We run an aerial survey and inspection service and build our own field equipment. We need a heavy-lift electric multirotor drone to carry cameras and laser scanners.

1. It carries 5 to 15 kg. Take-off mass may reach 50 kg with special loads, and full thrust must then be at least 1.4 times the weight.
2. Our payload mounts clamp to two parallel 12 mm round rails on 155 mm centres, at least 300 mm long, with room round them for 22 mm clamps. Payloads hang up to 350 mm below the rails.
3. In flight, a lens 200 mm below the rails must see the horizon and everything under it, all round. Any change of shape this needs takes 10 s at most.
4. It hovers for 12 minutes with 15 kg, on 80% of the charge of four packs that we own: 6 cells, 22 Ah, 200 x 90 x 65 mm, 2.5 kg each, used as 44 V pairs.
5. With 15 kg aboard, losing one motor or one pair of packs must still allow a controlled landing.
6. Mass without packs and payload: 14 kg.
7. Ready to fly, it stays within 1.9 x 1.9 m and 0.8 m high. For the van, one person takes it apart with hand tools in 10 minutes; the body then fits a shelf 1.1 x 0.7 x 0.8 m. A spare for any damaged rotor arm must fit every corner.
8. It survives a 3 g landing at 50 kg on both sides together.
9. It works in dry weather from 0 to 40 °C, off grass and dusty tracks.
10. We build 60 a year, for no more than €9,000 each in parts and labour, without packs.
11. Our workshop is a small machine shop. It has no composite moulding and no dust extraction for cutting carbon fibre; finished carbon parts may be bought.

## Design

## Loads behind the brief

I carry 16.1 kg through the flight sums. My estimate for the empty machine is 15.9 kg: 15.1 kg of pieces and 0.8 kg of leads, mostly 19 m of 12 AWG at about 40 g/m. With 10 kg of packs and 15 kg of payload that makes 41 kg, or 403 N.

- **Landing:** 50 kg x 9.81 x 3 / 2 = 736 N on each side.
- **One motor lost at 41 kg:** each corner still has to lift 403 / 4 = 101 N.

## Eight rotors inside 1.9 m

| Layout | Size | Result |
|---|---|---|
| Four large rotors | rotors about 900 mm across for 800 N at the same tip speed | a lost motor leaves one corner with no lift |
| Eight 711 mm rotors on eight arms | arms at least 929 mm long, over 2.4 m across | too wide |
| Eight 711 mm rotors in pairs on four arms | 1.70 m across | chosen |

Stacking costs a fifth of the thrust: 800 N instead of 8 x 125 = 1,000 N. That is still 1.63 times the weight at 50 kg. The rotors stand 700 mm from the centre, so the discs clear the hub's corners by about 70 mm.

All upper rotors turn one way and all lower ones the other. The four arms are therefore identical, and one spare fits any corner.

## Torque at the rotors

A rotor takes 4.4 N m at 4,300 rpm and 125 N. Direct drive suits this: 120 rpm/V x 44 V gives 5,280 rpm unloaded.

| Case | Needed | Motor |
|---|---|---|
| Hover, 41 kg | 4.4 x 403/800 = 2.2 N m | 3 N m rated |
| Hover, 50 kg | 2.7 N m | 3 N m rated |
| Full thrust | 4.4 N m | 4.5 N m peak |
| Partner lost, 41 kg | 4.4 x 101/125 = 3.6 N m | above rated: enough for a landing, not a trip home |

Hover at 41 kg takes 8 x 2.22 N m x 320 rad/s = 5.7 kW at the shafts. At 88% efficiency that is about 147 A, so 35 Ah lasts 14 minutes.

## Arms that unplug

A hinged arm packs well, but six phase leads must bend at its hinge and a spare has to be rewired. I split each arm 357 mm from the centre and put an eight-way plug inside the joint. Four steel pins enter 5 mm before the contacts, so the contacts never do the aligning.

Full thrust bends the joint with 200 N x 343 mm = 69 N m. A lock above and one below wedge the halves together with about 3 kN each. Prising the faces apart about their top edge takes about 160 N m.

The arm is an octagonal tube, 30 x 48 mm with a 1.3 mm wall. A round tube of equal wall and mass would be about 43 mm wide in the downwash and a fifth less stiff vertically. The flats also set each rotor's angle. At the outer hub clamp the stress is 200 N x 432 mm / 1,860 mm³ = 46 MPa, under a tenth of the 500 MPa taken for the carbon plates; the supplier must confirm the tube's strength.

The stubs and booms are carbon tube, bought cut and drilled: about 0.6 kg, where 6061 of the same section would weigh 1.0 kg. The landing-gear tubes share the section, and so the clamps, but stay aluminium: a hard landing bends it where carbon would crack. Carbon and aluminium therefore each need a special profile, for 2.2 m and 0.4 m a machine.

## Legs out of the picture

| Leg | Result |
|---|---|
| Fixed | stands in the lens's view |
| Swung by a gearmotor on the pivot | 736 N x 152 mm = 112 N m of landing load in the gear teeth, over 200 times the small motor's 0.5 N m peak |
| Swung by a screw and toggle links | the landing bypasses the screw; chosen |

With the leg down, the links stand 1 mm past square to the screw. A landing puts about 112 N m / 18.2 mm = 6.2 kN through two links into the cheek plates, and holds the nut against the end of its slots. With a quarter of the load also pushing the skid outward it is (736 N x 152 mm + 184 N x 395 mm) / 18.2 mm, or about 10 kN: 140 MPa in the links' shanks and 160 MPa under the horn pin.

The M5 screw turns at 420 rpm. The 31 mm stroke is 39 turns, or 5.6 s. With the leg up, 190 N on the nut acts at 17.5 mm and gives 3.3 N m before slot and pin friction. A leg of about 0.53 kg, centred some 0.3 m out, needs 1.6 N m. The screw is self-locking, so it holds the leg up.

Swung 60 degrees, the skids pass about 90 mm under the lower blades. Nothing on the legs hangs lower than 87 mm below the rails.

The 22 x 1.5 mm leg tube sees 205 MPa of bending under its knuckle in a straight landing, and about 340 MPa if a quarter of the load comes sideways. 6061 would yield there, so legs are 7075, which yields at about 500 MPa.

## A hub of two plates

Two 2 mm carbon plates stand 55 mm apart and carry the arms and landing-gear tubes in split clamps. Phenolic laminate, which our router cuts, would need 4 mm for the same strength in bending (about 120 MPa x 4² against 500 MPa x 2²) and weigh 1.3 kg instead of 0.7 kg. The carbon comes cut and drilled, with sealed edges. It conducts, so polyimide film covers the inner faces round the 44 V posts. It also screens radio, so the receiver sits outside, under the front of the hub; its range is to be tested.

Two landing-gear tubes take the legs' load into the hub through four bonded clamps each. With a quarter of drift the tube sees 277 N m, or 149 MPa; 6061-T6 yields at about 275 MPa.

## Power, leads and compass

Each pair of packs has its own keyed socket and 200 A fuse, rated to carry the 147 A hover alone. Each rotor has an 80 A controller behind its own fuse. Four fans blow into the controllers' fins. Phase leads run inside the arms.

The sockets stand at the rear and the compass on a mast at the front. Each minus link runs close beside its fuse, so their fields largely cancel.

## Pieces

At 60 a year no mould of our own pays. Everything made here starts as sheet, plate, bar or tube.

| Pieces | Material | Process | What it asks of the shape |
|---|---|---|---|
| Decks, trays, tee plates | phenolic laminate | routed | flat, rounded inside corners |
| Gear tubes | 6061-T6 | sawn, drilled | square ends, plain cross holes |
| Legs, skids, rails | 7075-T6 | sawn | plain tube |
| Clamps, hangers, connectors, locks, tip sockets, motor plates, yokes, skid tees, retract parts | 7075-T6 | milled | profiles cut from plate |
| Motor bases, bells | 7075-T6 | turned, milled | bearing seats on common axes |
| Spacers, posts | 7075-T6 | turned | stock diameter |
| Mount cheeks, yoke caps | 7075-T6 | laser-cut, blade-bolt holes reamed | flat outlines |
| Return links | copper | laser-cut | flat outlines |
| Shafts, pins | stainless 303 | turned, seats ground | room to grind |
| Lead screws | stainless 303 | turned, milled | two flats for the gear |
| Trunnion nuts | phosphor bronze | turned, milled | flats on the ends |
| Gears | brass | turned, broached, hobbed | straight teeth |
| Bus posts | brass | turned | hexagon left for a spanner |

Bought: carbon hub plates and arm tubes, cut and drilled to our drawings, FR4 circuit boards, carbon blades, stators and magnet rings, bearings, controllers, gearmotors, autopilot, plugs, fans and fuses.

## Assembly and service

1. Spacers, lower clamp halves, posts and rail hangers go on the bottom plate, then the boards and wiring.
2. Tubes are laid in and clamped, then the top plate closes the hub.
3. Decks, mast, controller tray and payload rails follow.
4. Legs, arms and propellers come last.

The clamp bolts sit under the top plate but do not hold it, so the plate lifts off with the tubes still tight. Once the payload rails are slid out and the leads unplugged, the controllers come out from below on their tray.

## Check against the brief

| Need | Verdict |
|---|---|
| 1. Thrust at 50 kg | met by calculation, 1.63 times the weight against 1.4, in short bursts above the motors' rated torque |
| 2. Rails and room | met: 12 mm rails on 155 mm centres, 330 mm long, 396 mm free beneath for 350; apart from the rail hangers, the lowest part above is 57 mm higher than the rail's axis, a clamp needs 11 mm |
| 3. View; 10 s | view met in level flight, legs 113 mm above the lens axis; **missed** beyond about 9° of roll, when a skid dips below the horizon, or 16° of pitch, when the rotors do; 5.6 s plus a slowed approach, to be tested |
| 4. 12 minutes | 14 calculated; to be tested |
| 5. One fault | thrust and fuse ratings suffice, 101 of 125 N and 147 of 200 A; control, motor heat and the packs' output to be tested, once the packs' rating is known to allow 147 A a pair |
| 6. 14 kg | **missed**, about 15.9 kg with its leads |
| 7. Size, packing, spare | met: 1.70 m square of 1.9, 0.71 m high of 0.8 with packs stacked in twos; body 0.94 x 0.55 x 0.69 m on a 1.1 x 0.7 x 0.8 m shelf; arms alike; 10 minutes for 16 lock screws to be tested |
| 8. 3 g landing | leg tubes, gear tubes and links calculated; the rest of the load path, first the hub clamps' bolts and bonds, to be worked out and then drop-tested |
| 9. Heat and dust | to be tested; the motors are open and unsealed: they need sealed bearings and dust screens, not in the model yet, and a heat sum at 40 °C |
| 10. €9,000 | not costed, so parts and hours must be priced before release; served by having no moulds of our own, burdened by bought carbon and two special tubes |
| 11. Workshop | met for carbon: none is cut or moulded here; laser cutting, hobbing and grinding to be confirmed or bought in |

Carbon arms and hub plates save about 1.0 kg against aluminium tubes and phenolic plates, and the machine is still 1.9 kg too heavy. Before release a weight list has to find that in the milled parts and the leads; the parts' strength and the leads' heating must then be checked again. The model has both before any lightening. Both the carbon and the lightening add to a price that is not yet costed. The bonded clamps also make a bent gear tube slow to replace.

The view sets how low the payload rails hang. With rails 50 mm higher, a skid would dip below the horizon at about 5° of roll and the rotors at 13° of pitch. As it is, the skids are 113 mm above the lens at 0.7 m out and the blade tips about 240 mm at 0.85 m, so the view is clear to about 9° of roll and 16° of pitch, and about 50 mm stay free under a payload of full depth. Do you film at steeper tilts, where the view is still missed? The miss stays open until you answer; curing it takes longer rail hangers and legs, within the 86 mm of height left, or a higher leg swing for roll.

design.py (build123d, millimetres) builds the pieces and their assembly, and ends with product, the parts list, where each made piece names the folder of its shop programs. Its other words: bodies: what moves as one, the first standing still; joins: how the copies of a body hold; joints: a tree, each at 0 in the pose drawn; stops: copies that meet at the end of a range; loops: pins that close a linkage; couples: gears, screws, belts and cables; cables: drawn only; order: each copy with the way it comes from, and how far; show: about six seconds of the product at work; carries: the load of its use; yearly: how many are made in a year; spec: the ratings, loads, sizes and flows of such a product; drives: what moves each axis; tools: tool points with their payload; balances: it walks, flies, swims or balances. Part 1 of 3:

FILE: design.py
"""Heavy-lift X8 multirotor: four plug-in booms, eight direct-drive rotors, two retracting legs."""
import functools
import math

from build123d import *


# ---- Airframe
ROTOR_RADIUS = 700
BOOM_Z = 530
BOOM_ANGLES = (45, 135, 225, 315)
CORNER_NAMES = ("rear right", "rear left", "front left", "front right")
CORNERS = ((1, 1), (-1, 1), (-1, -1), (1, -1))
UPPER_ANGLES = (141.5, 54, 135.5, 39)
LOWER_ANGLES = (132.5, 50, 152, 27.5)
LAMINATE = "phenolic laminate"
PROFILE = "aluminium 6061-T6"
ALLOY = "aluminium 7075-T6"
STAINLESS = "stainless steel 303"

# ---- Threads and fits
PITCH = {2: 0.4, 3: 0.5, 4: 0.7, 5: 0.8, 6: 1}
CLEAR = {2: 2.4, 3: 3.4, 4: 4.5, 5: 5.5, 6: 6.6}
GLUE, SLIP, BUSH_PRESS = 0.1, 0.1, 0.03
LEAD_IN = 0.3
MILL_CORNER = 4.2
RUBBER_GRIP = 0.97

# ---- Octagonal tube
TUBE_W, TUBE_H, TUBE_BEVEL, TUBE_CORNER = 30, 48, 9, 3.5
TUBE_WALL = 1.3
STUB_START, JOINT_R = 100, 357
GEAR_TUBE_START, GEAR_TUBE_END = 100, 296
GEAR_LEAD_X, GEAR_LEAD_D, GROMMET_BORE = 271, 6, 4

# ---- Hub
HUB_T, PLATE_T = 2, 3
HUB_GAP = 55
HUB_HALF = HUB_GAP / 2
HUB_OUTLINE = ((92, 168, 110), (177, 210, 4), (210, 177, 4), (172, 108, 40), (172, 55, 15), (192, 33, 10), (214, 33, 6))
HUB_TRIANGLE = ((266, 18), (201, 39), (204, 12))
HUB_HOLES = ((65, 125, 38), (68, 27, 28))
CENTRE_HOLE_D = 20
SOCKET_AT, SOCKET_HOLE_D = (28, 65), 28
SIDE_WINDOW_AT, SIDE_WINDOW = (134, 57), (52, 30)
LEAD_WINDOW_AT, LEAD_WINDOW = (35, 26), (62, 44)
SIGNAL_SLOT_AT, SIGNAL_SLOT = (34, 85), (22, 7)
CLAMP_W, CLAMP_T, CLAMP_GAP, CLAMP_BOLT_Y = 44, 8, 1, 18
CLAMP_STEP_Y, CLAMP_STEP_Z, ROOF_SCREW_Y = 14.5, 23.5, 11
STUB_CLAMPS, HANGERS = (108, 264), (249, 288)
GEAR_CLAMPS = (108, 143, 175, 207)  # they share the landing moment; the inner three lie under the deck
POST_D, POST_THREAD = 6, 7
SPACER_AT = (60, 160)
DECK_X, DECK_SIZE, DECK_POST_H = 141, (102, 194), 20
DECK_POSTS = [(x, y) for x in (-20, 20) for y in (-86, 0, 86)]
DECK_SLOTS = ((0, 70, 48, 12), (19, 25, 16, 32), (41, 25, 5, 30), (41, 69, 5, 20))
DECK_COUNTERSINK, DECK_PAD_SIZE, DECK_PAD_X = 6.8, (10, 180, 1), 33  # the packs lie flat on rubber, over flush screws
RAIL_X, RAIL_DROP, RAIL_LENGTH, RAIL_D = 77.5, 128, 330, 12  # 12 mm payload rails on 155 mm centres, with room for 22 mm clamps
RAIL_WALL = 1
RAIL_HANGER_Y, RAIL_HANGER_W, RAIL_SCREW_X, RAIL_EAR, RAIL_PINCH_Z = 93, 18, 5.5, (12, 14.5), -10.5
MAST_Y, MAST_D, MAST_LENGTH = -135, 6, 106
FOOT_D, FOOT_T, FOOT_H, FOOT_CONE, FOOT_SCREWS, FOOT_SOCKET = 38, 3, 28, (20, 10), 21, 18
PUCK_D, PUCK_H, PUCK_SOCKET = 60, 13, 10
PUCK_NOSE_D, PUCK_NOSE_R, PUCK_NOSE_Z = 7, 37, 4

# ---- Electrics
TRAY_T = 2.5
ESC_SIZE, ESC_XS, ESC_Y, ESC_LEAD_PITCH = (30, 74, 19), (17.5, 52.5), 90, 5.5
ESC_SLOT, ESC_SLOT_PITCH, ESC_SLOTS, ESC_SCREW_Y, ESC_THREAD = (2.5, 10), 4, 11, 33.5, 9
SUPPLY_ROW, PHASE_ROW, SUPPLY_PITCH = 5, 14, 8
SUPPLY_PLUG_W, PHASE_PLUG_W, ESC_PLUG_H, ESC_PLUG_GRIP, ESC_PLUG_NOSE = 16, 19, 7, 8, 7
FAN_SIZE, FAN_BORE, FAN_HUB_D, FAN_HOLES, FAN_X = (60, 60, 10), 56, 24, 50, sum(ESC_XS) / 2
ESC_TRAY_SIZE, HAND_WINDOW_AT, HAND_WINDOW = (154, 260), (35, 28), (60, 46)
TRAY_POSTS = [(x, y) for x in (-73, 73) for y in (-114, 0, 114)]
PDB_SIZE, PDB_T, PDB_HOLES_AT, PDB_ESC_Y, BUS_POST_AT = (156, 56), 2, (72, 20), 23.5, (56, 9)
BUS_HOLE, PDB_ESC_HOLE, BOARD_HOLE = 6.4, 2.8, 3.2
BUS_POST_AF, BUS_POST_H, BUS_THREAD, BUS_SPIGOT_D, BUS_SPIGOT_LENGTH = 10, 35, 11, 6.2, 3.5
PDB_PLUGS = {"regulator": (0, -10), "backup": (0, 10), "sense": (71, 5)}
BOARD_LIFT = 5
TRAY_POST_H = BOARD_LIFT + PDB_T + DECK_POST_H
CONNECTION_ARM, SOCKET_POST_AT, BUS_POST_HOLE = (96, 80), (9, 73), 13
FUSE_PITCH, FUSE_W, FUSE_BLADE, FUSE_BODY = 30, 12, 1, (16, 8)  # MIDI fuse with M6 eyes
RETURN_LINK_T, RETURN_OFFSET, RETURN_BEND = 3, 15, 9
CORE_AT, CORE_SIZE, CORE_T, CORE_HOLE_X = (43, 114), (42, 30), 1.6, 16
CORE_PLUGS = {"rail": (0, 9), "upper": (-13, -9.5), "lower": (0, -9.5), "lamp": (13, -9.5), "fan": (-14, 9.5)}
AUTOPILOT_SIZE, PAD_T = (82, 50, 16), 3
PACK_SOCKET_SIZE, PACK_SOCKET_H, PACK_CORNER, PACK_WALL, PACK_MOUTH, PACK_RIB = (14, 26), 32, 4, 1, 17, (3, 2)
PACK_PIN_D, PACK_PIN_H, PACK_PIN_PITCH, PACK_EAR_Y, PACK_EAR_D, PACK_EAR_H = 8, 13, 12, 16, 9, 7
TERMINAL_PITCH, TERMINAL_BARRIER = 16, (2, 6)
REGULATOR_SIZE, REGULATOR_AT, REGULATOR_SLOTS = (40, 46, 22), (1, -143), 7
BACKUP_SIZE, BACKUP_AT = (26, 36, 12), (0, 138)
RECEIVER_SIZE, RECEIVER_AT = (28, 22, 14), (-38, -148)
BEACON_SIZE, BEACON_AT = (46, 14, 14), (10, -160)
COUPLER_SIZE, COUPLER_AT = (38, 16, 8), (-22, -104)
DRIVER_SIZE, DRIVER_X = (16, 30, 8), 89
LAMP_SIZE = (8, 14)

# ---- Boom connector
SLEEVE_WALL, HALF_LENGTH, END_WALL = 3, 26, 6
SLEEVE_W, SLEEVE_H = TUBE_W + 2 * SLEEVE_WALL, TUBE_H + 2 * SLEEVE_WALL
LUG_W, LUG_LENGTH, LUG_H, LOCK_SCREW_X = 18, 15, 4, 10
LOCK_LENGTH, LOCK_ROOF, LOCK_HOOK = 40, 7, 4
LOCK_TAPER, LOCK_GAP, LOCK_ROOT_R = 15, 1, 1
PIN_D, PIN_AT, PIN_PRESS, PIN_SLIP, PIN_LENGTH, PIN_COUNTERSINK = 4, (6, 17), 3.97, 4.05, 18, 6
PLUG_SIZE, PLUG_LENGTH, PLUG_ROW, PLUG_FLANGE, CONTACT_LENGTH = (20, 22), 12, 5, 2, 7
CROSS_BOLT_AT, SPOT_FACE_D, SPOT_FACE_DEPTH = (17, 11), 6, 1

# ---- Boom tip
TIP_START, TIP_END = 616, 659
SLIT = 1.5
EAR_LENGTH, EAR_H, EAR_SCREWS, EAR_SCREW_Z = 22, 9, (5.5, 16.5), 31.5
MOUNT_HALF, MOUNT_T, MOUNT_END, MOUNT_CHEEK_T = 27, 8, 724, 3
MOUNT_CHEEK_START, NOSE_SCREW_AT, MOUNT_SCREWS = 644, (650, 11), (668, 719)
MOUNT_WAIST, LAMP_X = 711, 706
MOUNT_PILOT_D, MOUNT_PILOT_H = 21.9, 2
MOUNT_WINDOWS = ((690, 22, 26), (666, 14, 20))

# ---- Motor
MOTOR_D, MOTOR_H, MOTOR_BOLTS, MOTOR_THREAD = 80, 50, 35, 8  # four M4 on a 35 mm circle
BASE_D, BASE_T, BASE_HUB_D, BASE_VENT, BASE_SPOKE = 78, 4, 43, (24, 36), 5
STATOR_D, STATOR_BORE, STATOR_Z, STATOR_H, SLOTS, END_TURNS = 72, 30, 16, 20, 24, 4
RING_Z, RING_H, RING_BORE, POLES, AIR_GAP = 10, 31, 76.8, 28, 0.4
BEARING_BORE, BEARING_D, BEARING_W, BEARING_ZS, BEARING_SHOULDER = 10, 22, 6, (5, 32), 19.5  # 6900
TUBE_TOP = BEARING_ZS[1] + BEARING_W
BELL_RIM, BELL_TOP_D, BELL_WEB, BELL_NOSE_D, BELL_SPIGOT = 43.5, 42, 2.5, 13, 3
BELL_BOSS_Z, BELL_VENT, BELL_SPOKE, VENTS = 42, (21, 35), 6, 6
SPIGOT_D, SPIGOT_H, BELL_BORE, SHAFT_PRESS, SHAFT_SLIP, BEARING_PRESS = 14, 4, 11, 0.04, 0.01, 0.015
RETAINER_D, RETAINER_T, SHAFT_DRAW = 13, 2, 0.5
LEAD_R, BOOT_T, BOOT_END = 30, 7, -6
LEAD_LOOP = ((53, -4), (49, 24))  # how far out and how high the phase leads turn beside the mount

# ---- Propeller
PROP_RADIUS, BLADE_BOLT_R, ROOT_W, ROOT_T, ROOT_END = 355.5, 28, 22, 6, 45
YOKE_W, YOKE_FOOT_H, YOKE_T, YOKE_TOWER, CAP_T, PROP_BOLTS = 24, 9, 6, 32, 4, 22
ROOT_PLAY, FRICTION_T = 0.02, 0.3
SHOULDER_D, SHOULDER_LENGTH, SHOULDER_THREAD, SHOULDER_HEAD = 6, 16, 9.5, (10, 4.5)  # ISO 7379 with M5
YOKE_GAP = ROOT_T + 2 * FRICTION_T
SEAT_Z = MOTOR_H + YOKE_FOOT_H + YOKE_T
BLADE_Z, CAP_Z = SEAT_Z + FRICTION_T + ROOT_T / 2, SEAT_Z + YOKE_GAP
TRAILING_LAND = 0.9
# 28 x 11 inch: 125 N and 4.4 N m a rotor at 4300 rpm, 800 N from the four stacked pairs
# radius, leading edge, trailing edge, blade angle, thickness, camber, rise
BLADE_ROWS = (
    (38, 10, -10, 0, 5, 0, 0), (46, 10.5, -11, 3, 5, 0, 0), (55, 12, -15, 9.5, 5, 0.5, 0), (66, 13.5, -26, 15, 4.8, 1.2, 0),
    (80, 15.5, -37, 18, 4.6, 2, 0), (96, 17, -43.5, 18.5, 4.5, 2.5, 0.2), (115, 18, -46, 17.5, 4.4, 2.8, 0.5),
    (140, 19, -45, 15.8, 4.2, 2.8, 1.1), (170, 20, -41, 13.8, 4, 2.6, 2), (200, 20, -36, 12.3, 3.7, 2.3, 3),
    (230, 19.5, -30.5, 11.2, 3.4, 2, 4.1), (260, 18.5, -25, 10.2, 3, 1.7, 5.4), (290, 17.5, -19, 9.5, 2.7, 1.3, 6.8),
    (315, 16, -14.5, 8.9, 2.3, 1, 8), (333, 14, -11.5, 8.4, 2, 0.8, 8.9), (344, 11.5, -10, 8, 1.8, 0.6, 9.4),
    (351, 7, -9, 8, 1.6, 0.4, 9.8), (PROP_RADIUS, 1, -8.5, 8, 1.4, 0.2, 10))

# ---- Landing gear
SKID_X, SKID_D, SKID_LENGTH, SKID_CAP_D = 455, 18, 540, 23
ROUND_WALL = 1.5
SKID_FOOT_D, SKID_FOOT_LENGTH, SKID_FOOT_Y = 26, 30, 129
SKID_Z = SKID_FOOT_D / 2
SPLAY = 21
PIVOT_Z, SWING, LEG_OFFSET = 395, 60, 5
LEG_REACH = (PIVOT_Z - SKID_Z + LEG_OFFSET * math.sin(math.radians(SPLAY))) / math.cos(math.radians(SPLAY))
PIVOT_X = SKID_X - LEG_REACH * math.sin(math.radians(SPLAY)) - LEG_OFFSET * math.cos(math.radians(SPLAY))
LEG_D, LEG_TOP = 22, 18
TEE_SHOULDER, TEE_SPIGOT_H, TEE_HOLLOW = 12, 20, (15, 17)
LEG_LENGTH, TEE_SPIGOT_D = LEG_REACH - LEG_TOP - TEE_SHOULDER, LEG_D - 2 * ROUND_WALL - 2 * GLUE
LEG_SEAT_D, SKID_SEAT_D = LEG_D + GLUE, SKID_D + SLIP
CHEEK_GAP, CHEEK_T = 30, 4
CHEEK_TOP = (241, 295)
HANGER_W, HANGER_T, HANGER_CROWN = 48, 10, 30
HANGER_BOLT_Y, HANGER_STEP_Y, HANGER_STEP_Z, HANGER_THREAD, HANGER_HIP = 19.5, 15.5, 25, 11, 15
TONGUE_H, TONGUE_BOLT_DROP, TONGUE_SHOULDER, TONGUE_WASHER = 14, 7, 40, (12, 6.4, 1.6)  # ISO 7379 with M5
CHEEK_OUTLINE = ((27, 90), (26, 42), (33, 32), (33, 4), (24, -14), (-8, -14), (-27, 10), (-27, 56), (-22, 95))  # wider round the lead screw
CHEEK_VENT_PITCH, CHEEK_VENT, CHEEK_VENT_AT, CHEEK_NOTCH_PITCH = 8, (3.5, 10), (0, 85), 7
CHEEK_SLOT, CHEEK_SLOT_AT, CHEEK_SPACERS = (22, 5), (1, 72), ((-15, 64), (17, 64))
# The toggle: with the leg down its links stand 1 past square to the screw, so that a landing drives the nut against the end of its slots
HORN_AT, LINK_LENGTH, PAST_CENTRE = (18, -7), 29, 1
LINK_T, LINK_W, LINK_EYES, LINK_PLAY = 4, 9, (14, 15), 0.2
HORN_W, HORN_R, HORN_PIN_D = CHEEK_GAP - 2 * LINK_T - 4 * LINK_PLAY, 6, 8
SCREW_Z = HORN_AT[1] + math.sqrt(LINK_LENGTH ** 2 - PAST_CENTRE ** 2)
HORN_RAISED = Vector(*HORN_AT).rotate(Axis.Z, SWING)
NUT_DOWN, NUT_UP = HORN_AT[0] + PAST_CENTRE, HORN_RAISED.X - math.sqrt(LINK_LENGTH ** 2 - (SCREW_Z - HORN_RAISED.Y) ** 2)
STROKE = NUT_DOWN - NUT_UP
TOGGLE_DIP = 0.2  # degrees that the leg may swing inward as the links pass dead centre
GEAR_MODULE, GEAR_TEETH, GEAR_T, BACKLASH = 0.8, 25, 5, 0.08
GEARMOTOR_Z = SCREW_Z + GEAR_MODULE * GEAR_TEETH
GEARMOTOR_D, GEARMOTOR_LENGTH, GEARMOTOR_HOLES, MOTOR_PILOT_D = 22, 46, 17, 6
GEARMOTOR_SHAFT_D, GEARMOTOR_FLAT, MOTOR_PILOT_H = 4, 1.5, 1.5
MOTOR_FACE, TAIL_FACE, BLOCK_T, BLOCK_THREAD = -20.5, 27, 6, 7
MOTOR_BLOCK_SPAN, MOTOR_BLOCK_SCREWS, MOTOR_BLOCK_DOWELS = (11, 55), (25, 35), (14.5, 51.5)
TAIL_BLOCK_SPAN, TAIL_BLOCK_SCREWS, TAIL_BLOCK_DOWELS = (13, 31), (22,), (16, 28)
DOWEL_D, DOWEL_LENGTH, DOWEL_PRESS, DOWEL_SLIP = 3, 10, 2.97, 3.02
LEAD_SCREW_D, JOURNAL_D, JOURNAL_FLAT, TAIL_JOURNAL_D, COLLAR_D, COLLAR_T, END_FLOAT = 5, 5, 2.1, 3, 8, 1.5, 0.1
SCREW_END_D, SCREW_END_LENGTH, SCREW_END_RELIEF = 4, 6, (3, 1.2)
THRUST_BUSH_D, THRUST_BUSH_LENGTH, THRUST_FLANGE, THRUST_WASHER_T = 7, 4, (10, 1), 1  # ISO 3547
TAIL_BUSH_D, TAIL_BUSH_LENGTH, TAIL_FLANGE = 6, 6, (9, 1.5)  # ISO 2795
THRUST_WASHER_X = MOTOR_FACE - BLOCK_T - THRUST_FLANGE[1]
GEAR_X = THRUST_WASHER_X - THRUST_WASHER_T - END_FLOAT
CENTRE_D = 1
NUT_D, NUT_T, NUT_FACE_W, TRUNNION_D, GUIDE_W, GUIDE_PLAY = 13, 8, 10, 10, 8, 0.08
RUNNING_FIT, FLATS_FROM = 0.05, CHEEK_GAP / 2 - LINK_PLAY
PIVOT_D, PIVOT_BUSH_D, PIVOT_BUSH_LENGTH, PIVOT_FLANGE, WASHER_T = 10, 12, 9, (18, 1), 1  # ISO 3547
PIVOT_R, PIVOT_LENGTH = PIVOT_D / 2 - 0.02, CHEEK_GAP + 2 * CHEEK_T
KNUCKLE_W, KNUCKLE_LENGTH, KNUCKLE_HUB_R, KNUCKLE_NECK = CHEEK_GAP - 2 * PIVOT_FLANGE[1] - LINK_PLAY, 50, 9, 15
PINCH_EAR, PINCH_W, PINCH_SCREWS = 8, 12, (34, 44)
PINCH_X = -KNUCKLE_HUB_R - PINCH_EAR / 2
SLIT_FLOOR, SLIT_END, SLIT_SAW_D = 0, 34, 63
TEE_GAP, TEE_T, TEE_CLAMPS, TEE_BOLT_Y, TEE_CLAMP_W = 28, 3, (30, 125), 14.5, 36
EYE_Y, EYE_D, EYE_BOLT_Z, EYE_TOP = 105, 22, 16, 21
TEE_OUTLINE = ((112, 9), (112, 24), (20, 133))
TEE_WINDOW = ((27, 26), (90, 26), (27, 100))


# ---- Helpers
def four(x, y):
    return [(sx * x, sy * y) for sx, sy in CORNERS]


def rear(x, y):
    return four(x, y)[:2]


def turned(x, y, angle):
    a = math.radians(angle)
    return x * math.cos(a) - y * math.sin(a), x * math.sin(a) + y * math.cos(a)


def tapped(d, depth):
    """A blind thread with its core hole three pitches deeper."""
    Hole(d / 2, depth)
    Hole((d - PITCH[d]) / 2, depth + 3 * PITCH[d])


def facing(origin, normal):
    return Plane(origin, z_dir=normal).location


def octagon(grow=0.0):
    """The section of the boom tube, grown all round."""
    with BuildSketch() as s:
        Rectangle(TUBE_W + 2 * grow, TUBE_H + 2 * grow)
        chamfer(s.vertices(), TUBE_BEVEL + grow * (2 - math.sqrt(2)))
        fillet(s.vertices(), TUBE_CORNER + min(grow, GLUE) if grow >= 0 else max(TUBE_CORNER + grow, 2))
    return s.sketch


def rounded(points, radius):
    with BuildSketch() as s:
        Polygon(*points, align=None)
        fillet(s.vertices(), radius)
    return s.sketch


def vents(inner, outer, spoke, count):
    """The windows between the spokes of a wheel."""
    with BuildSketch() as s:
        Circle(outer)
        Circle(inner, mode=Mode.SUBTRACT)
        with PolarLocations(outer / 2, count):
            Rectangle(outer + 2, spoke, mode=Mode.SUBTRACT)
        fillet(s.vertices(), 3.2)
    return s.sketch


def lathe(profile):
    """A half section (radius, height) to revolve about z."""
    with BuildSketch(Plane.XZ) as s:
        Polygon(*profile, align=None)
    return s.sketch


# ---- Hub
def beside_tubes(y):
    """Two places on each hub clamp, y to either side of its tube."""
    clamps = [(r, a) for a in BOOM_ANGLES for r in STUB_CLAMPS] + [(x, a) for a in (0, 180) for x in GEAR_CLAMPS]
    return [turned(r, s * y, a) for r, a in clamps for s in (1, -1)]


CLAMP_BOLTS, ROOF_SCREWS = beside_tubes(CLAMP_BOLT_Y), beside_tubes(ROOF_SCREW_Y)
DECK_FEET = [(s * DECK_X + x, y) for s in (1, -1) for x, y in DECK_POSTS]
FOOT_HOLES = [(x, MAST_Y + y) for x, y in four(FOOT_SCREWS / 2, FOOT_SCREWS / 2)]
RAIL_SCREWS = [(x + s * RAIL_SCREW_X, y) for x, y in four(RAIL_X, RAIL_HANGER_Y) for s in (1, -1)]
CORE_HOLES = [(x + s * CORE_HOLE_X, y) for x, y in four(*CORE_AT) for s in (1, -1)]
ESC_SCREWS = [(sx * x, sy * (ESC_Y + ESC_SCREW_Y)) for sx, sy in CORNERS for x in ESC_XS]
FAN_SCREWS = [(x + dx, y + dy) for x, y in four(FAN_X, ESC_Y) for dx, dy in four(FAN_HOLES / 2, FAN_HOLES / 2)]
# The pack sockets stand in the rear holes, away from the compass. Each turns its terminals toward its plus post, one fuse's length away
SOCKET_TO_POST = Vector(*BUS_POST_AT) - Vector(*SOCKET_AT)
TERMINAL_X = SOCKET_TO_POST.length - FUSE_PITCH
RETURN_X = TERMINAL_X - TERMINAL_PITCH
SOCKET_ANGLES = [math.degrees(math.atan2(y, x)) for x, y in rear(SOCKET_TO_POST.X, SOCKET_TO_POST.Y)]
SOCKET_SCREWS = [(x + dx, y + dy) for (x, y), a in zip(rear(*SOCKET_AT), SOCKET_ANGLES) for dx, dy in (turned(0, s * PACK_EAR_Y, a) for s in (1, -1))]
RETURN_EYES = [Vector(0, 0), Vector(TERMINAL_PITCH + FUSE_PITCH, 0) + Vector(*turned(0, -2 * BUS_POST_AT[1], -SOCKET_ANGLES[0]))]
SOCKET_POSTS = rear(*SOCKET_POST_AT)


def hub_outline():
    half = [*HUB_OUTLINE, *((x, -y, r) for x, y, r in HUB_OUTLINE[::-1])]
    corners = half + [(-x, -y, r) for x, y, r in half]
    with BuildSketch() as s:
        Polygon(*[c[:2] for c in corners[::-1]], align=None)
        for x, y, r in corners:
            fillet(s.vertices().sort_by_distance((x, y, 0))[0], r)
        for a in BOOM_ANGLES:
            for side in (1, -1):
                add(rounded([turned(r, side * w, a) for r, w in HUB_TRIANGLE[::side]], 3), mode=Mode.SUBTRACT)
        with Locations(*four(*SPACER_AT)):
            Circle(CLEAR[3] / 2, mode=Mode.SUBTRACT)
    return s.sketch


def make_top_plate():
    with BuildPart() as p:
        with BuildSketch():
            add(hub_outline())
            for x, y, d in (*HUB_HOLES, (*SOCKET_AT, SOCKET_HOLE_D)):
                with Locations(*four(x, y)):
                    Circle(d / 2, mode=Mode.SUBTRACT)
            Circle(CENTRE_HOLE_D / 2, mode=Mode.SUBTRACT)
            with Locations(*four(*SIDE_WINDOW_AT)):
                RectangleRounded(*SIDE_WINDOW, 6, mode=Mode.SUBTRACT)
            with Locations(*ROOF_SCREWS, *DECK_FEET, *FOOT_HOLES):
                Circle(CLEAR[3] / 2, mode=Mode.SUBTRACT)
        extrude(amount=HUB_T)
    return p.part


def make_bottom_plate():
    with BuildPart() as p:
        with BuildSketch():
            add(hub_outline())
            for at, size in ((SIDE_WINDOW_AT, SIDE_WINDOW), (LEAD_WINDOW_AT, LEAD_WINDOW), (SIGNAL_SLOT_AT, SIGNAL_SLOT)):
                with Locations(*four(*at)):
                    RectangleRounded(*size, 3, mode=Mode.SUBTRACT)
            with Locations(*CLAMP_BOLTS, *TRAY_POSTS, *SOCKET_POSTS, *RAIL_SCREWS, *four(*PDB_HOLES_AT), *CORE_HOLES):
                Circle(CLEAR[3] / 2, mode=Mode.SUBTRACT)
        extrude(amount=HUB_T)
    return p.part


def make_battery_deck():
    with BuildPart() as p:
        with BuildSketch():
            RectangleRounded(*DECK_SIZE, 8)
            for x, y, w, h in DECK_SLOTS:
                with Locations(*sorted(set(four(x, y)))):
                    RectangleRounded(w, h, 2, mode=Mode.SUBTRACT)
        extrude(amount=PLATE_T)
        with Locations(*[(x, y, PLATE_T) for x, y in DECK_POSTS]):
            CounterSinkHole(CLEAR[3] / 2, DECK_COUNTERSINK / 2, PLATE_T, 90)
    return p.part


def make_controller_tray():
    """A fan blows through each round window into the fins of two controllers; their plugs are reached through the others."""
    with BuildPart() as p:
        with BuildSketch() as s:
            Rectangle(*ESC_TRAY_SIZE)
            with Locations(*four(RAIL_X, RAIL_HANGER_Y)):
                Rectangle(RAIL_HANGER_W + 2, CLAMP_T + 4, mode=Mode.SUBTRACT)
            fillet(s.vertices(), 2)
            with Locations(*four(FAN_X, ESC_Y)):
                Circle(FAN_BORE / 2, mode=Mode.SUBTRACT)
            with Locations(*four(*HAND_WINDOW_AT)):
                RectangleRounded(*HAND_WINDOW, 6, mode=Mode.SUBTRACT)
            with Locations(*TRAY_POSTS, *ESC_SCREWS, *FAN_SCREWS):
                Circle(CLEAR[3] / 2, mode=Mode.SUBTRACT)
        extrude(amount=TRAY_T)
    return p.part


def make_connection_tray():
    with BuildPart() as p:
        with BuildSketch() as s:
            Rectangle(*PDB_SIZE)
            Rectangle(*CONNECTION_ARM, align=(Align.CENTER, Align.MIN))
            fillet(s.vertices(), 5)
            with Locations(*four(*BUS_POST_AT)):
                Circle(BUS_POST_HOLE / 2, mode=Mode.SUBTRACT)
            with Locations(*SOCKET_SCREWS):
                Circle(CLEAR[4] / 2, mode=Mode.SUBTRACT)
            with Locations(*four(*PDB_HOLES_AT), *SOCKET_POSTS):
                Circle(CLEAR[3] / 2, mode=Mode.SUBTRACT)
        extrude(amount=TRAY_T)
    return p.part


def make_return_link():
    """36 mm2 of copper from a socket's minus terminal to its bus post. It runs close beside the fuse, so that their fields cancel."""
    start, end = RETURN_EYES
    with BuildPart() as p:
        with BuildSketch():
            with BuildLine():
                FilletPolyline(start, (start.X, RETURN_OFFSET), (end.X, RETURN_OFFSET), end, radius=RETURN_BEND)
            trace(line_width=FUSE_W)
            with Locations(*RETURN_EYES):
                Circle(FUSE_W / 2)
                Circle(BUS_HOLE / 2, mode=Mode.SUBTRACT)
        extrude(amount=RETURN_LINK_T, dir=(0, 0, 1))
    return p.part


def make_bus_post():
    """Its shoulder and spigot are soldered to pad and barrel, so no joint squeezes the board. A spanner holds it while its screw is tightened."""
    with BuildPart() as p:
        with BuildSketch():
            RegularPolygon(BUS_POST_AF / 2, 6, major_radius=False)
        extrude(amount=BUS_POST_H)
        Cylinder(BUS_SPIGOT_D / 2, BUS_SPIGOT_LENGTH, align=(Align.CENTER, Align.CENTER, Align.MAX))
        chamfer(p.edges().sort_by(Axis.Z)[0], LEAD_IN)
        with Locations((0, 0, BUS_POST_H)):
            tapped(6, BUS_THREAD)
    return p.part


def post(length):
    with BuildPart() as p:
        Cylinder(POST_D / 2, length, align=(Align.CENTER, Align.CENTER, Align.MIN))
        chamfer(p.edges().filter_by(GeomType.CIRCLE), LEAD_IN)
        with Locations(facing((0, 0, 0), (0, 0, -1)), Pos(0, 0, length)):
            tapped(3, POST_THREAD)
    return p.part


def make_hub_spacer():
    return post(HUB_GAP)


def make_deck_post():
    return post(DECK_POST_H)


def make_tray_post():
    return post(TRAY_POST_H)


def make_cheek_spacer():
    return post(CHEEK_GAP)


def clamp_outline():
    """The seat leaves room for the bond line, which glass beads in the epoxy keep while the bolts are drawn up."""
    with BuildSketch() as s:
        with Locations((0, CLAMP_GAP / 2)):
            Rectangle(CLAMP_W, HUB_HALF - CLAMP_GAP / 2, align=(Align.CENTER, Align.MIN))
        add(octagon(GLUE), mode=Mode.SUBTRACT)
    return s.sketch


def make_tube_clamp():
    """The upper half of a clamp. Its bolts sit on steps under the top plate, which comes off while the tubes stay tight."""
    with BuildPart() as p:
        with BuildSketch(Plane.YZ):
            add(clamp_outline())
            with Locations((CLAMP_STEP_Y + CLAMP_W / 2, CLAMP_STEP_Z), (-CLAMP_STEP_Y - CLAMP_W / 2, CLAMP_STEP_Z)):
                Rectangle(CLAMP_W, HUB_HALF, align=(Align.CENTER, Align.MIN), mode=Mode.SUBTRACT)
        extrude(amount=CLAMP_T / 2, both=True)
        with Locations((0, CLAMP_BOLT_Y, 0), (0, -CLAMP_BOLT_Y, 0)):
            Hole(CLEAR[3] / 2)
        with Locations((0, ROOF_SCREW_Y, 0), (0, -ROOF_SCREW_Y, 0)):
            Hole(1.5)
    return p.part


def make_clamp_saddle():
    """The lower half of a hub clamp: screwed to the bottom plate, it takes the bolts that draw the upper half down."""
    with BuildPart() as p:
        with BuildSketch(Plane.YZ):
            add(clamp_outline())
        extrude(amount=CLAMP_T / 2, both=True)
        with Locations(*[facing((0, s * CLAMP_BOLT_Y, z), (0, 0, way)) for s in (1, -1) for z, way in ((CLAMP_GAP / 2, -1), (HUB_HALF, 1))]):
            tapped(3, POST_THREAD)
    return p.part


def make_hanger_cap():
    """It shuts face to face on the hanger, so that its bolts' preload passes through metal and not through the tube, which is bonded in."""
    with BuildPart() as p:
        with BuildSketch(Plane.YZ):
            Rectangle(HANGER_W, HANGER_STEP_Z, align=(Align.CENTER, Align.MIN))
            Rectangle(2 * HANGER_STEP_Y, HANGER_CROWN, align=(Align.CENTER, Align.MIN))
            add(octagon(GLUE), mode=Mode.SUBTRACT)
        extrude(amount=HANGER_T / 2, both=True)
        with Locations((0, HANGER_BOLT_Y, 0), (0, -HANGER_BOLT_Y, 0)):
            Hole(CLEAR[4] / 2)
    return p.part


def make_gear_hanger():
    """A shoulder bolt, fitted in its tongue and in both cheeks, takes the landing in double shear."""
    neck = HANGER_HIP + (HANGER_W - CHEEK_GAP) / 2
    side = [(HANGER_W / 2, 0), (HANGER_W / 2, HANGER_HIP), (CHEEK_GAP / 2, neck), (CHEEK_GAP / 2, HUB_HALF + TONGUE_H)]
    with BuildPart() as p:
        with BuildSketch(Plane.YZ) as s:
            Polygon(*side, *((-y, z) for y, z in side[::-1]), align=None)
            fillet([v for v in s.vertices() if abs(v.Y - neck) < 0.01], MILL_CORNER)
            add(octagon(GLUE), mode=Mode.SUBTRACT)
        extrude(amount=HANGER_T / 2, both=True)
        with Locations(*[facing((0, s * HANGER_BOLT_Y, 0), (0, 0, -1)) for s in (1, -1)]):
            tapped(4, HANGER_THREAD)
        with Locations(facing((0, 0, HUB_HALF + TONGUE_BOLT_DROP), (0, 1, 0))):
            Hole(SHOULDER_D / 2)
    return p.part


def octagon_tube(length, bolts=()):
    with BuildPart() as p:
        with BuildSketch(Plane.YZ):
            add(octagon())
            add(octagon(-TUBE_WALL), mode=Mode.SUBTRACT)
        extrude(amount=length)
        for x, z, d in bolts:
            with Locations(facing((x, 0, z), (0, 1, 0))):
                Hole(d / 2, TUBE_W)
    return p.part


STUB_LENGTH = JOINT_R - END_WALL - STUB_START
BOOM_LENGTH = TIP_END - JOINT_R - END_WALL
TUBE_BOLT_X = CROSS_BOLT_AT[0] - END_WALL
STUB_BOLTS = [(STUB_LENGTH - TUBE_BOLT_X, CROSS_BOLT_AT[1], CLEAR[3])]
BOOM_BOLTS = [(TUBE_BOLT_X, CROSS_BOLT_AT[1], CLEAR[3]), *((NOSE_SCREW_AT[0] - JOINT_R - END_WALL, s * NOSE_SCREW_AT[1], CLEAR[4]) for s in (1, -1))]


def make_boom_stub():
    return octagon_tube(STUB_LENGTH, STUB_BOLTS)


def make_boom():
    return octagon_tube(BOOM_LENGTH, BOOM_BOLTS)


def make_gear_tube():
    with BuildPart() as p:
        add(octagon_tube(GEAR_TUBE_END - GEAR_TUBE_START))
        with Locations((GEAR_LEAD_X - GEAR_TUBE_START, 0, -TUBE_H / 2)):
            Hole(GEAR_LEAD_D / 2, 2 * TUBE_WALL)
    return p.part


def round_tube(d, length, wall=ROUND_WALL):
    with BuildPart() as p:
        with BuildSketch():
            Circle(d / 2)
            Circle(d / 2 - wall, mode=Mode.SUBTRACT)
        extrude(amount=length)
    return p.part


def make_payload_rail():
    return round_tube(RAIL_D, RAIL_LENGTH, RAIL_WALL)


def make_mast():
    with BuildPart() as p:
        with BuildSketch():
            Circle(MAST_D / 2)
        extrude(amount=MAST_LENGTH)
    return p.part


RAIL_HANGER_H = RAIL_DROP - HUB_HALF - HUB_T


def make_rail_hanger():
    """A slit eye that pinches the rail, so that the payload can't slide fore and aft. The bar between its windows stiffens it sideways."""
    with BuildPart() as p:
        with BuildSketch(Plane.XZ) as s:
            Circle(RAIL_HANGER_W / 2)
            Rectangle(RAIL_HANGER_W, RAIL_HANGER_H, align=(Align.CENTER, Align.MIN))
            Rectangle(*RAIL_EAR, align=(Align.CENTER, Align.MAX))
            fillet([v for v in s.vertices() if -RAIL_HANGER_W / 2 < v.Y < -1], 3.2)
            Circle((RAIL_D + SLIP) / 2, mode=Mode.SUBTRACT)
            Rectangle(SLIT, RAIL_EAR[1], align=(Align.CENTER, Align.MAX), mode=Mode.SUBTRACT)
            with Locations((0, RAIL_HANGER_H / 2 + 0.5)):
                with GridLocations(1, RAIL_HANGER_H / 2 - 8, 1, 2):
                    RectangleRounded(RAIL_HANGER_W - 7, RAIL_HANGER_H / 2 - 14, 4, mode=Mode.SUBTRACT)
        extrude(amount=CLAMP_T / 2, both=True)
        with Locations((RAIL_SCREW_X, 0, RAIL_HANGER_H), (-RAIL_SCREW_X, 0, RAIL_HANGER_H)):
            tapped(3, POST_THREAD)
        with Locations(facing((RAIL_EAR[0] / 2, 0, RAIL_PINCH_Z), (1, 0, 0))):
            Hole(1.5, RAIL_EAR[0])
            Hole(CLEAR[3] / 2, RAIL_EAR[0] / 2)
    return p.part


FOOT_OUTSIDE = [(FOOT_CONE[1] / 2, FOOT_H), (FOOT_CONE[0] / 2, FOOT_T), (FOOT_D / 2, FOOT_T), (FOOT_D / 2, 0)]


def make_mast_foot():
    with BuildPart() as p:
        revolve(lathe([(0, FOOT_H), *FOOT_OUTSIDE, (0, 0)]), Axis.Z)
        with Locations((0, 0, FOOT_H)):
            Hole(MAST_D / 2 + GLUE / 2, FOOT_SOCKET)
        with GridLocations(FOOT_SCREWS, FOOT_SCREWS, 2, 2):
            Hole(CLEAR[3] / 2, 2 * FOOT_T)
    return p.part


def make_distribution_board():
    with BuildPart() as p:
        with BuildSketch():
            Rectangle(*PDB_SIZE)
            with Locations(*four(*PDB_HOLES_AT)):
                Circle(BOARD_HOLE / 2, mode=Mode.SUBTRACT)
            with Locations(*four(*BUS_POST_AT)):
                Circle(BUS_HOLE / 2, mode=Mode.SUBTRACT)
            with Locations(*[at for x in ESC_XS for n in (-1, 1) for at in four(x + n * SUPPLY_PITCH / 2, PDB_ESC_Y)]):
                Circle(PDB_ESC_HOLE / 2, mode=Mode.SUBTRACT)
        extrude(amount=PDB_T)
    return p.part


def make_core_board():
    with BuildPart() as p:
        with BuildSketch():
            Rectangle(*CORE_SIZE)
            with Locations((CORE_HOLE_X, 0), (-CORE_HOLE_X, 0)):
                Circle(BOARD_HOLE / 2, mode=Mode.SUBTRACT)
        extrude(amount=CORE_T)
    return p.part


# ---- Boom connector and tip
def ridge(height, both, corner):
    """The sleeve's section with a ridge on its top flat, or on top and bottom."""
    with BuildSketch() as s:
        add(octagon(SLEEVE_WALL))
        Rectangle(LUG_W, (SLEEVE_H / 2 + height) * (2 if both else 1), align=(Align.CENTER, Align.CENTER if both else Align.MIN))
        roots = [v for v in s.vertices() if abs(abs(v.X) - LUG_W / 2) < 0.01 and abs(v.Y) < SLEEVE_H / 2 + 0.01]
        fillet(roots, corner)
    return s.sketch


LUG_TOP, LOCK_SLOPE = SLEEVE_H / 2 + LUG_H, math.tan(math.radians(LOCK_TAPER))
# The lug's flank and the hook's, each from its upper edge to its lower
LUG_FLANK = [(LUG_LENGTH - (LOCK_HOOK - LOCK_GAP) * LOCK_SLOPE, LUG_TOP), (LUG_LENGTH, LUG_TOP + LOCK_GAP - LOCK_HOOK)]
HOOK_FLANK = [(LUG_LENGTH - LOCK_HOOK * LOCK_SLOPE, 0), (LUG_LENGTH, -LOCK_HOOK)]


def make_connector_half():
    """Both halves are alike: each holds two of the four pins and takes the other two. The pins enter 5 before the contacts."""
    with BuildPart() as p:
        with BuildSketch(Plane.YZ):
            add(octagon(SLEEVE_WALL))
        extrude(amount=HALF_LENGTH)
        with BuildSketch(Plane.YZ):
            add(ridge(LUG_H, True, MILL_CORNER))
        extrude(amount=LUG_LENGTH)
        with BuildSketch(Plane.XZ):
            Polygon(*LUG_FLANK, (LUG_LENGTH, LUG_TOP), align=None)
            mirror(about=Plane.XZ)
        extrude(amount=LUG_W, both=True, mode=Mode.SUBTRACT)
        with BuildSketch(Plane.YZ.offset(END_WALL)):
            add(octagon(GLUE))
        extrude(amount=HALF_LENGTH, mode=Mode.SUBTRACT)
        chamfer(p.faces().sort_by(Axis.X)[-1].inner_wires()[0].edges(), LEAD_IN)
        with BuildSketch(Plane.YZ):
            RectangleRounded(*PLUG_SIZE, 3.5)
            for side, d in ((1, PIN_PRESS), (-1, PIN_SLIP)):
                with Locations((side * PIN_AT[0], PIN_AT[1]), (side * PIN_AT[0], -PIN_AT[1])):
                    Circle(d / 2)
        extrude(amount=END_WALL, mode=Mode.SUBTRACT)
        with Locations(*[facing((0, -PIN_AT[0], s * PIN_AT[1]), (-1, 0, 0)) for s in (1, -1)]):
            CounterSinkHole(PIN_SLIP / 2, PIN_COUNTERSINK / 2, END_WALL, 90)
        with Locations((LOCK_SCREW_X, 0, 0)):
            Hole(2)
        with Locations(facing((CROSS_BOLT_AT[0], SLEEVE_W / 2, CROSS_BOLT_AT[1]), (0, 1, 0))):
            CounterBoreHole(CLEAR[3] / 2, SPOT_FACE_D / 2, SPOT_FACE_DEPTH)
    return p.part


def make_connector_lock():
    """A bridge that stands clear of the lugs: at 1 N m on its screws, its tapered hooks draw the halves together with 3 kN."""
    with BuildPart() as p:
        with BuildSketch(Plane.XZ) as s:
            with Locations((0, -LOCK_HOOK)):
                Rectangle(LOCK_LENGTH, LOCK_HOOK + LOCK_ROOF, align=(Align.CENTER, Align.MIN))
            chamfer(s.vertices().group_by(Axis.Y)[-1], 2)
            Polygon(*HOOK_FLANK[::-1], *((-x, z) for x, z in HOOK_FLANK), align=None, mode=Mode.SUBTRACT)
            fillet([v for v in s.vertices() if abs(v.Y) < 0.01], LOCK_ROOT_R)
        extrude(amount=LUG_W / 2, both=True)
        with Locations((LOCK_SCREW_X, 0, 0), (-LOCK_SCREW_X, 0, 0)):
            Hole(CLEAR[4] / 2)
    return p.part


def make_tip_socket():
    """A slit sleeve, bonded and pinched on the boom's end; two bolts pass through the mount's cheeks, the sleeve and the boom."""
    with BuildPart() as p:
        with BuildSketch(Plane.YZ):
            add(octagon(SLEEVE_WALL))
        extrude(amount=TIP_END - TIP_START)
        with BuildSketch(Plane.YZ):
            add(ridge(EAR_H, False, 1.5 * MILL_CORNER))
        extrude(amount=EAR_LENGTH)
        with BuildSketch(Plane.YZ):
            add(octagon(SLIP))
        extrude(amount=TIP_END - TIP_START, mode=Mode.SUBTRACT)
        chamfer(p.faces().sort_by(Axis.X)[0].inner_wires()[0].edges(), LEAD_IN)
        with BuildSketch(Plane.YZ):
            Rectangle(SLIT, SLEEVE_H, align=(Align.CENTER, Align.MIN))
        extrude(amount=TIP_END - TIP_START, mode=Mode.SUBTRACT)
        with Locations(*[facing((x, LUG_W / 2, EAR_SCREW_Z), (0, 1, 0)) for x in EAR_SCREWS]):
            Hole(1.5, LUG_W)
            Hole(CLEAR[3] / 2, LUG_W / 2)
        with Locations(*[facing((NOSE_SCREW_AT[0] - TIP_START, 0, s * NOSE_SCREW_AT[1]), (0, 1, 0)) for s in (1, -1)]):
            Hole(CLEAR[4] / 2)
    return p.part


MOTOR_SCREWS = [turned(MOTOR_BOLTS / 2, 0, a) for a in BOOM_ANGLES]
CHEEK_SCREWS = [(x - ROTOR_RADIUS, s * (MOUNT_HALF - MOUNT_T / 2)) for x in MOUNT_SCREWS for s in (1, -1)]
CHEEK_SCREWS += [(LAMP_X - ROTOR_RADIUS, 0)]
NOSE_SCREWS = [(NOSE_SCREW_AT[0] - ROTOR_RADIUS, s * NOSE_SCREW_AT[1]) for s in (1, -1)]


def make_motor_plate():
    """Its pilot enters the motor's bearing bore."""
    with BuildPart() as p:
        with BuildSketch():
            with Locations((TIP_END - ROTOR_RADIUS, 0)):
                Rectangle(MOUNT_END - TIP_END, SLEEVE_W, align=(Align.MIN, Align.CENTER))
            with Locations((MOUNT_SCREWS[0] - ROTOR_RADIUS + 4, 0)):
                RectangleRounded(16, 14, 4, mode=Mode.SUBTRACT)
            with Locations(*MOTOR_SCREWS):
                Circle(CLEAR[4] / 2, mode=Mode.SUBTRACT)
        extrude(amount=-MOUNT_T)
        Cylinder(MOUNT_PILOT_D / 2, MOUNT_PILOT_H, align=(Align.CENTER, Align.CENTER, Align.MIN))
        Hole(SPIGOT_D / 2)
        with Locations(*[facing((x - ROTOR_RADIUS, s * SLEEVE_W / 2, -MOUNT_T / 2), (0, s, 0)) for x in MOUNT_SCREWS for s in (1, -1)]):
            tapped(3, POST_THREAD)
    return p.part


def make_mount_cheek():
    nose, neck, end, waist = (x - ROTOR_RADIUS for x in (MOUNT_CHEEK_START, TIP_END, MOUNT_END, MOUNT_WAIST))
    side = [(nose, NOSE_SCREW_AT[1] + 5), (neck, MOUNT_HALF), (end, MOUNT_HALF), (end, MOUNT_HALF - MOUNT_T - 1), (waist, 7)]
    with BuildPart() as p:
        with BuildSketch():
            add(rounded([*((x, -z) for x, z in side), *side[::-1]], 3))
            for x, w, h in MOUNT_WINDOWS:
                with Locations((x - ROTOR_RADIUS, 0)):
                    RectangleRounded(w, h, 5, mode=Mode.SUBTRACT)
            with Locations(*CHEEK_SCREWS):
                Circle(CLEAR[3] / 2, mode=Mode.SUBTRACT)
            with Locations(*NOSE_SCREWS):
                Circle(CLEAR[4] / 2, mode=Mode.SUBTRACT)
        extrude(amount=MOUNT_CHEEK_T)
    return p.part


# ---- Motor
STATOR_SEAT, BEARING_SEAT = STATOR_BORE / 2 - 0.02, (BEARING_D - BEARING_PRESS) / 2
BASE_OUTSIDE = [(STATOR_SEAT - 0.5, TUBE_TOP), (STATOR_SEAT, TUBE_TOP - 0.5), (STATOR_SEAT, STATOR_Z), (BASE_HUB_D / 2, STATOR_Z),
                (BASE_HUB_D / 2, BASE_T), (BASE_D / 2, BASE_T), (BASE_D / 2, 0)]
LOWER_SEAT = [(BEARING_SEAT + LEAD_IN, 0), (BEARING_SEAT, LEAD_IN), (BEARING_SEAT, BEARING_ZS[0] + BEARING_W), (BEARING_SHOULDER / 2, BEARING_ZS[0] + BEARING_W)]
UPPER_SEAT = [(BEARING_SEAT + LEAD_IN, TUBE_TOP), (BEARING_SEAT, TUBE_TOP - LEAD_IN), (BEARING_SEAT, BEARING_ZS[1]), (BEARING_SHOULDER / 2, BEARING_ZS[1])]


def make_motor_base():
    """The bearings go in with a light press and with retaining compound, which holds them to 150 C when the seats have grown."""
    with BuildPart() as p:
        revolve(lathe([*BASE_OUTSIDE, *LOWER_SEAT, *UPPER_SEAT[::-1]]), Axis.Z)
        extrude(vents(*BASE_VENT, BASE_SPOKE, VENTS), BASE_T, mode=Mode.SUBTRACT)
        with Locations(*[facing((x, y, 0), (0, 0, -1)) for x, y in MOTOR_SCREWS]):
            tapped(4, MOTOR_THREAD)
    return p.part


PROP_SCREWS = [turned(PROP_BOLTS / 2, 0, a) for a in BOOM_ANGLES]
RING_TOP = RING_Z + RING_H
RING_SEAT = RING_BORE / 2 - 0.02
BELL_OUTSIDE = [(BELL_TOP_D / 2, MOTOR_H), (MOTOR_D / 2, BELL_RIM), (MOTOR_D / 2, RING_TOP)]


def make_bell():
    lip, skirt = RING_SEAT - BELL_WEB, RING_TOP - BELL_SPIGOT
    with BuildPart() as p:
        revolve(lathe([(BELL_BORE / 2, MOTOR_H - LEAD_IN), (BELL_BORE / 2 + LEAD_IN, MOTOR_H), *BELL_OUTSIDE, (RING_SEAT, RING_TOP), (RING_SEAT, skirt), (lip, skirt),
                       (lip, BELL_BOSS_Z), (BELL_NOSE_D / 2, BELL_BOSS_Z), (BELL_NOSE_D / 2, TUBE_TOP), (BELL_BORE / 2, TUBE_TOP)]), Axis.Z)
        with BuildSketch(Plane.XY.offset(TUBE_TOP)):
            add(vents(*BELL_VENT, BELL_SPOKE, VENTS))
            with Locations(*PROP_SCREWS):
                Circle(1.5)
        extrude(amount=MOTOR_H - TUBE_TOP, mode=Mode.SUBTRACT)
    return p.part


SHAFT_END, SHAFT_TOP, SHAFT_THREAD = BEARING_ZS[0] + SHAFT_DRAW, MOTOR_H + SPIGOT_H, 10
SHAFT_R, BELL_SEAT_R, SPIGOT_R = (BEARING_BORE - SHAFT_SLIP) / 2, (BELL_BORE + SHAFT_PRESS) / 2, SPIGOT_D / 2 - 0.02
SHAFT_OUTSIDE = [(SHAFT_R - 0.5, SHAFT_END), (SHAFT_R, SHAFT_END + 0.5), (SHAFT_R, BELL_BOSS_Z - 1), (BELL_SEAT_R, BELL_BOSS_Z), (BELL_SEAT_R, MOTOR_H),
                 (SPIGOT_R, MOTOR_H), (SPIGOT_R, SHAFT_TOP - 0.5), (SPIGOT_R - 0.5, SHAFT_TOP)]
SPACER_Z, SPACER_LENGTH = BEARING_ZS[0] + BEARING_W, BEARING_ZS[1] - BEARING_ZS[0] - BEARING_W


def make_motor_shaft():
    """It ends short of the retainer, whose screw so clamps both inner rings, their spacer and the bell against its head."""
    with BuildPart() as p:
        revolve(lathe([(0, SHAFT_END), *SHAFT_OUTSIDE, (0, SHAFT_TOP)]), Axis.Z)
        with Locations(facing((0, 0, SHAFT_END), (0, 0, -1))):
            tapped(5, SHAFT_THREAD)
    return p.part


def make_bearing_spacer():
    """Each is faced to its own base, 0.03 under the measured distance of the shoulders, which takes the play out of the bearings."""
    return ring(RETAINER_D, BEARING_BORE + SLIP, SPACER_LENGTH)

def make_retainer():
    with BuildPart() as p:
        Cylinder(RETAINER_D / 2, RETAINER_T, align=(Align.CENTER, Align.CENTER, Align.MAX))
        Hole(CLEAR[5] / 2)
    return p.part


def make_stator():
    """A moulded boot takes its three leads out through a vent of the base, away from the turning ring."""
    yoke, shoe = BASE_HUB_D / 2 + 1, STATOR_D / 2 - 1.5
    with BuildPart() as p:
        with BuildSketch(Plane.XY.offset(STATOR_Z)):
            Circle(STATOR_D / 2)
            Circle(shoe, mode=Mode.SUBTRACT)
            with PolarLocations(shoe, SLOTS, 180 / SLOTS):
                Rectangle(5, 2, mode=Mode.SUBTRACT)
            with PolarLocations((yoke + shoe) / 2, SLOTS):
                Rectangle(shoe - yoke + 1, 3)
            Circle(yoke)
            Circle(STATOR_BORE / 2, mode=Mode.SUBTRACT)
        extrude(amount=STATOR_H)
        with BuildSketch(Plane.XY.offset(STATOR_Z - END_TURNS)):
            with PolarLocations((yoke + shoe) / 2, SLOTS):
                Trapezoid(7.6, shoe - yoke - 2, 83, rotation=90)
        extrude(amount=STATOR_H + 2 * END_TURNS)
        with Locations((0, -LEAD_R, BOOT_END)):
            Box(3 * ESC_LEAD_PITCH, BOOT_T, STATOR_Z - END_TURNS - BOOT_END + 0.5, align=(Align.CENTER, Align.CENTER, Align.MIN))
    return p.part


def make_magnet_ring():
    with BuildPart() as p:
        with BuildSketch(Plane.XY.offset(RING_Z)):
            Circle(MOTOR_D / 2)
            Circle(RING_BORE / 2, mode=Mode.SUBTRACT)
        extrude(amount=RING_H)
        with BuildSketch(Plane.XY.offset(STATOR_Z)):
            with PolarLocations(STATOR_D / 2 + AIR_GAP, POLES):
                Rectangle(2.5, 6.5, align=(Align.MIN, Align.CENTER))
        extrude(amount=STATOR_H)
    return p.part


def ring(outer, inner, height):
    with BuildPart() as p:
        Cylinder(outer / 2, height, align=(Align.CENTER, Align.CENTER, Align.MIN))
        Hole(inner / 2)
    return p.part


# ---- Propeller
def make_yoke():
    with BuildPart() as p:
        with BuildSketch():
            RectangleRounded(YOKE_TOWER, YOKE_W, 5)
        extrude(amount=YOKE_FOOT_H + YOKE_T + YOKE_GAP)
        with BuildSketch(Plane.XY.offset(YOKE_FOOT_H)):
            SlotCenterToCenter(2 * BLADE_BOLT_R, YOKE_W)
        extrude(amount=YOKE_T)
        Hole(SPIGOT_D / 2)
        with Locations(*PROP_SCREWS):
            Hole(CLEAR[3] / 2)
        with Locations((BLADE_BOLT_R, 0), (-BLADE_BOLT_R, 0)):
            Hole(SHOULDER_D / 2)
    return p.part


def yoke_cap_blank():
    with BuildPart() as p:
        with BuildSketch():
            SlotCenterToCenter(2 * BLADE_BOLT_R, YOKE_W)
            Circle(5, mode=Mode.SUBTRACT)
        extrude(amount=CAP_T)
    return p.part


def make_yoke_cap():
    with BuildPart() as p:
        add(yoke_cap_blank())
        with Locations(*PROP_SCREWS):
            Hole(CLEAR[3] / 2)
        with Locations((BLADE_BOLT_R, 0), (-BLADE_BOLT_R, 0)):
            Hole(SHOULDER_D / 2)
    return p.part


def camber_point(row, s):
    """The point of a blade section's mean line at the fraction s of its chord."""
    r, lead, trail, angle, _, camber, rise = row
    y = lead - s * (lead - trail)
    return Vector(r, y, rise + y * math.tan(math.radians(angle)) + 4 * camber * s * (1 - s))


def aerofoil(row):
    points = []
    for k in range(-8, 9):
        s = (k / 8) ** 2
        half = 1.3 * (row[4] - 0.6 * TRAILING_LAND) * (1 - s) + TRAILING_LAND / 2
        points.append(camber_point(row, s) + Vector(0, 0, half * k / 8))
    return Face(Wire([Edge.make_spline(points, parameters=list(range(17))), Edge.make_line(points[-1], points[0])]))


@functools.cache
def make_upper_blade():
    """Turns anticlockwise seen from above."""
    with BuildPart() as p:
        loft([aerofoil(row) for row in BLADE_ROWS])
        with BuildSketch():
            with Locations((BLADE_BOLT_R, 0)):
                Circle(ROOT_W / 2)
                Rectangle(ROOT_END - BLADE_BOLT_R, ROOT_W, align=(Align.MIN, Align.CENTER))
        extrude(amount=ROOT_T / 2, both=True)
        with Locations((BLADE_BOLT_R, 0)):
            Hole((SHOULDER_D + ROOT_PLAY) / 2, ROOT_T)
    return p.part


def make_lower_blade():
    with BuildPart() as p:
        add(mirror(make_upper_blade(), Plane.XZ, mode=Mode.PRIVATE))
    return p.part


# ---- Landing gear
HANGER_SCREW_Z = BOOM_Z - HUB_HALF - TONGUE_BOLT_DROP
TONGUE_SCREWS = [(x - PIVOT_X, HANGER_SCREW_Z - PIVOT_Z) for x in HANGERS]
MOTOR_BLOCK_X, TAIL_BLOCK_X = MOTOR_FACE - BLOCK_T / 2, TAIL_FACE + BLOCK_T / 2
BLOCK_SCREWS = [*((MOTOR_BLOCK_X, z) for z in MOTOR_BLOCK_SCREWS), *((TAIL_BLOCK_X, z) for z in TAIL_BLOCK_SCREWS)]
BLOCK_DOWELS = [*((MOTOR_BLOCK_X, z) for z in MOTOR_BLOCK_DOWELS), *((TAIL_BLOCK_X, z) for z in TAIL_BLOCK_DOWELS)]
RETRACT_SCREWS = [turned(x, z, SPLAY) for x, z in (*BLOCK_SCREWS, *CHEEK_SPACERS)]
RETRACT_DOWELS, DOWEL_DEPTH = [turned(x, z, SPLAY) for x, z in BLOCK_DOWELS], DOWEL_LENGTH - CHEEK_T
CHEEK_HEIGHT, GUIDE_AT = BOOM_Z - HUB_HALF - PIVOT_Z, ((NUT_DOWN + NUT_UP) / 2, SCREW_Z)
CHEEK_NOTCHES = [(sum(HANGERS) / 2 - PIVOT_X + k * CHEEK_NOTCH_PITCH, CHEEK_HEIGHT - 7) for k in (-1, 0, 1)]
CHEEK_VENTS = [(CHEEK_VENT_AT[0] + k * CHEEK_VENT_PITCH, CHEEK_VENT_AT[1]) for k in (-1, 0, 1)]
TRUNNION_R, TRUNNION_FLATS = (TRUNNION_D - RUNNING_FIT) / 2, GUIDE_W - GUIDE_PLAY


def make_retract_cheek():
    with BuildPart() as p:
        with BuildSketch():
            add(rounded([*(turned(x, z, SPLAY) for x, z in CHEEK_OUTLINE[::-1]), *((x - PIVOT_X, CHEEK_HEIGHT) for x in CHEEK_TOP[::-1])], 5))
            Circle(PIVOT_D / 2, mode=Mode.SUBTRACT)
            with Locations(*RETRACT_SCREWS):
                Circle(CLEAR[3] / 2, mode=Mode.SUBTRACT)
            with Locations(*RETRACT_DOWELS):
                Circle(DOWEL_SLIP / 2, mode=Mode.SUBTRACT)
            with Locations(*TONGUE_SCREWS):
                Circle(SHOULDER_D / 2, mode=Mode.SUBTRACT)
            with Locations(*CHEEK_NOTCHES):
                SlotOverall(CHEEK_VENT[1] - 2, CHEEK_VENT[0], rotation=90, mode=Mode.SUBTRACT)
            with Locations(Rot(0, 0, SPLAY)):
                with Locations(GUIDE_AT):
                    RectangleRounded(STROKE + 2 * TRUNNION_R, GUIDE_W, 1.6, mode=Mode.SUBTRACT)
                with Locations(CHEEK_SLOT_AT):
                    SlotOverall(*CHEEK_SLOT, mode=Mode.SUBTRACT)
                with Locations(*CHEEK_VENTS):
                    SlotOverall(*CHEEK_VENT[::-1], rotation=90, mode=Mode.SUBTRACT)
        extrude(amount=CHEEK_T)
    return p.part


def retract_block(span, seat, screws, dowels):
    """Two dowels in each edge, in holes that are reamed right through, set its bush in line with the cheeks' guide slots."""
    with BuildPart() as p:
        with BuildSketch(Plane.YZ):
            with Locations((0, span[0])):
                Rectangle(CHEEK_GAP, span[1] - span[0], align=(Align.CENTER, Align.MIN))
            with Locations((0, SCREW_Z)):
                Circle(seat / 2, mode=Mode.SUBTRACT)
        extrude(amount=BLOCK_T)
        with Locations(*[facing((BLOCK_T / 2, s * CHEEK_GAP / 2, z), (0, s, 0)) for s in (1, -1) for z in screws]):
            tapped(3, BLOCK_THREAD)
        with Locations(*[facing((BLOCK_T / 2, 0, z), (0, 1, 0)) for z in dowels]):
            Hole(DOWEL_PRESS / 2)
    return p.part
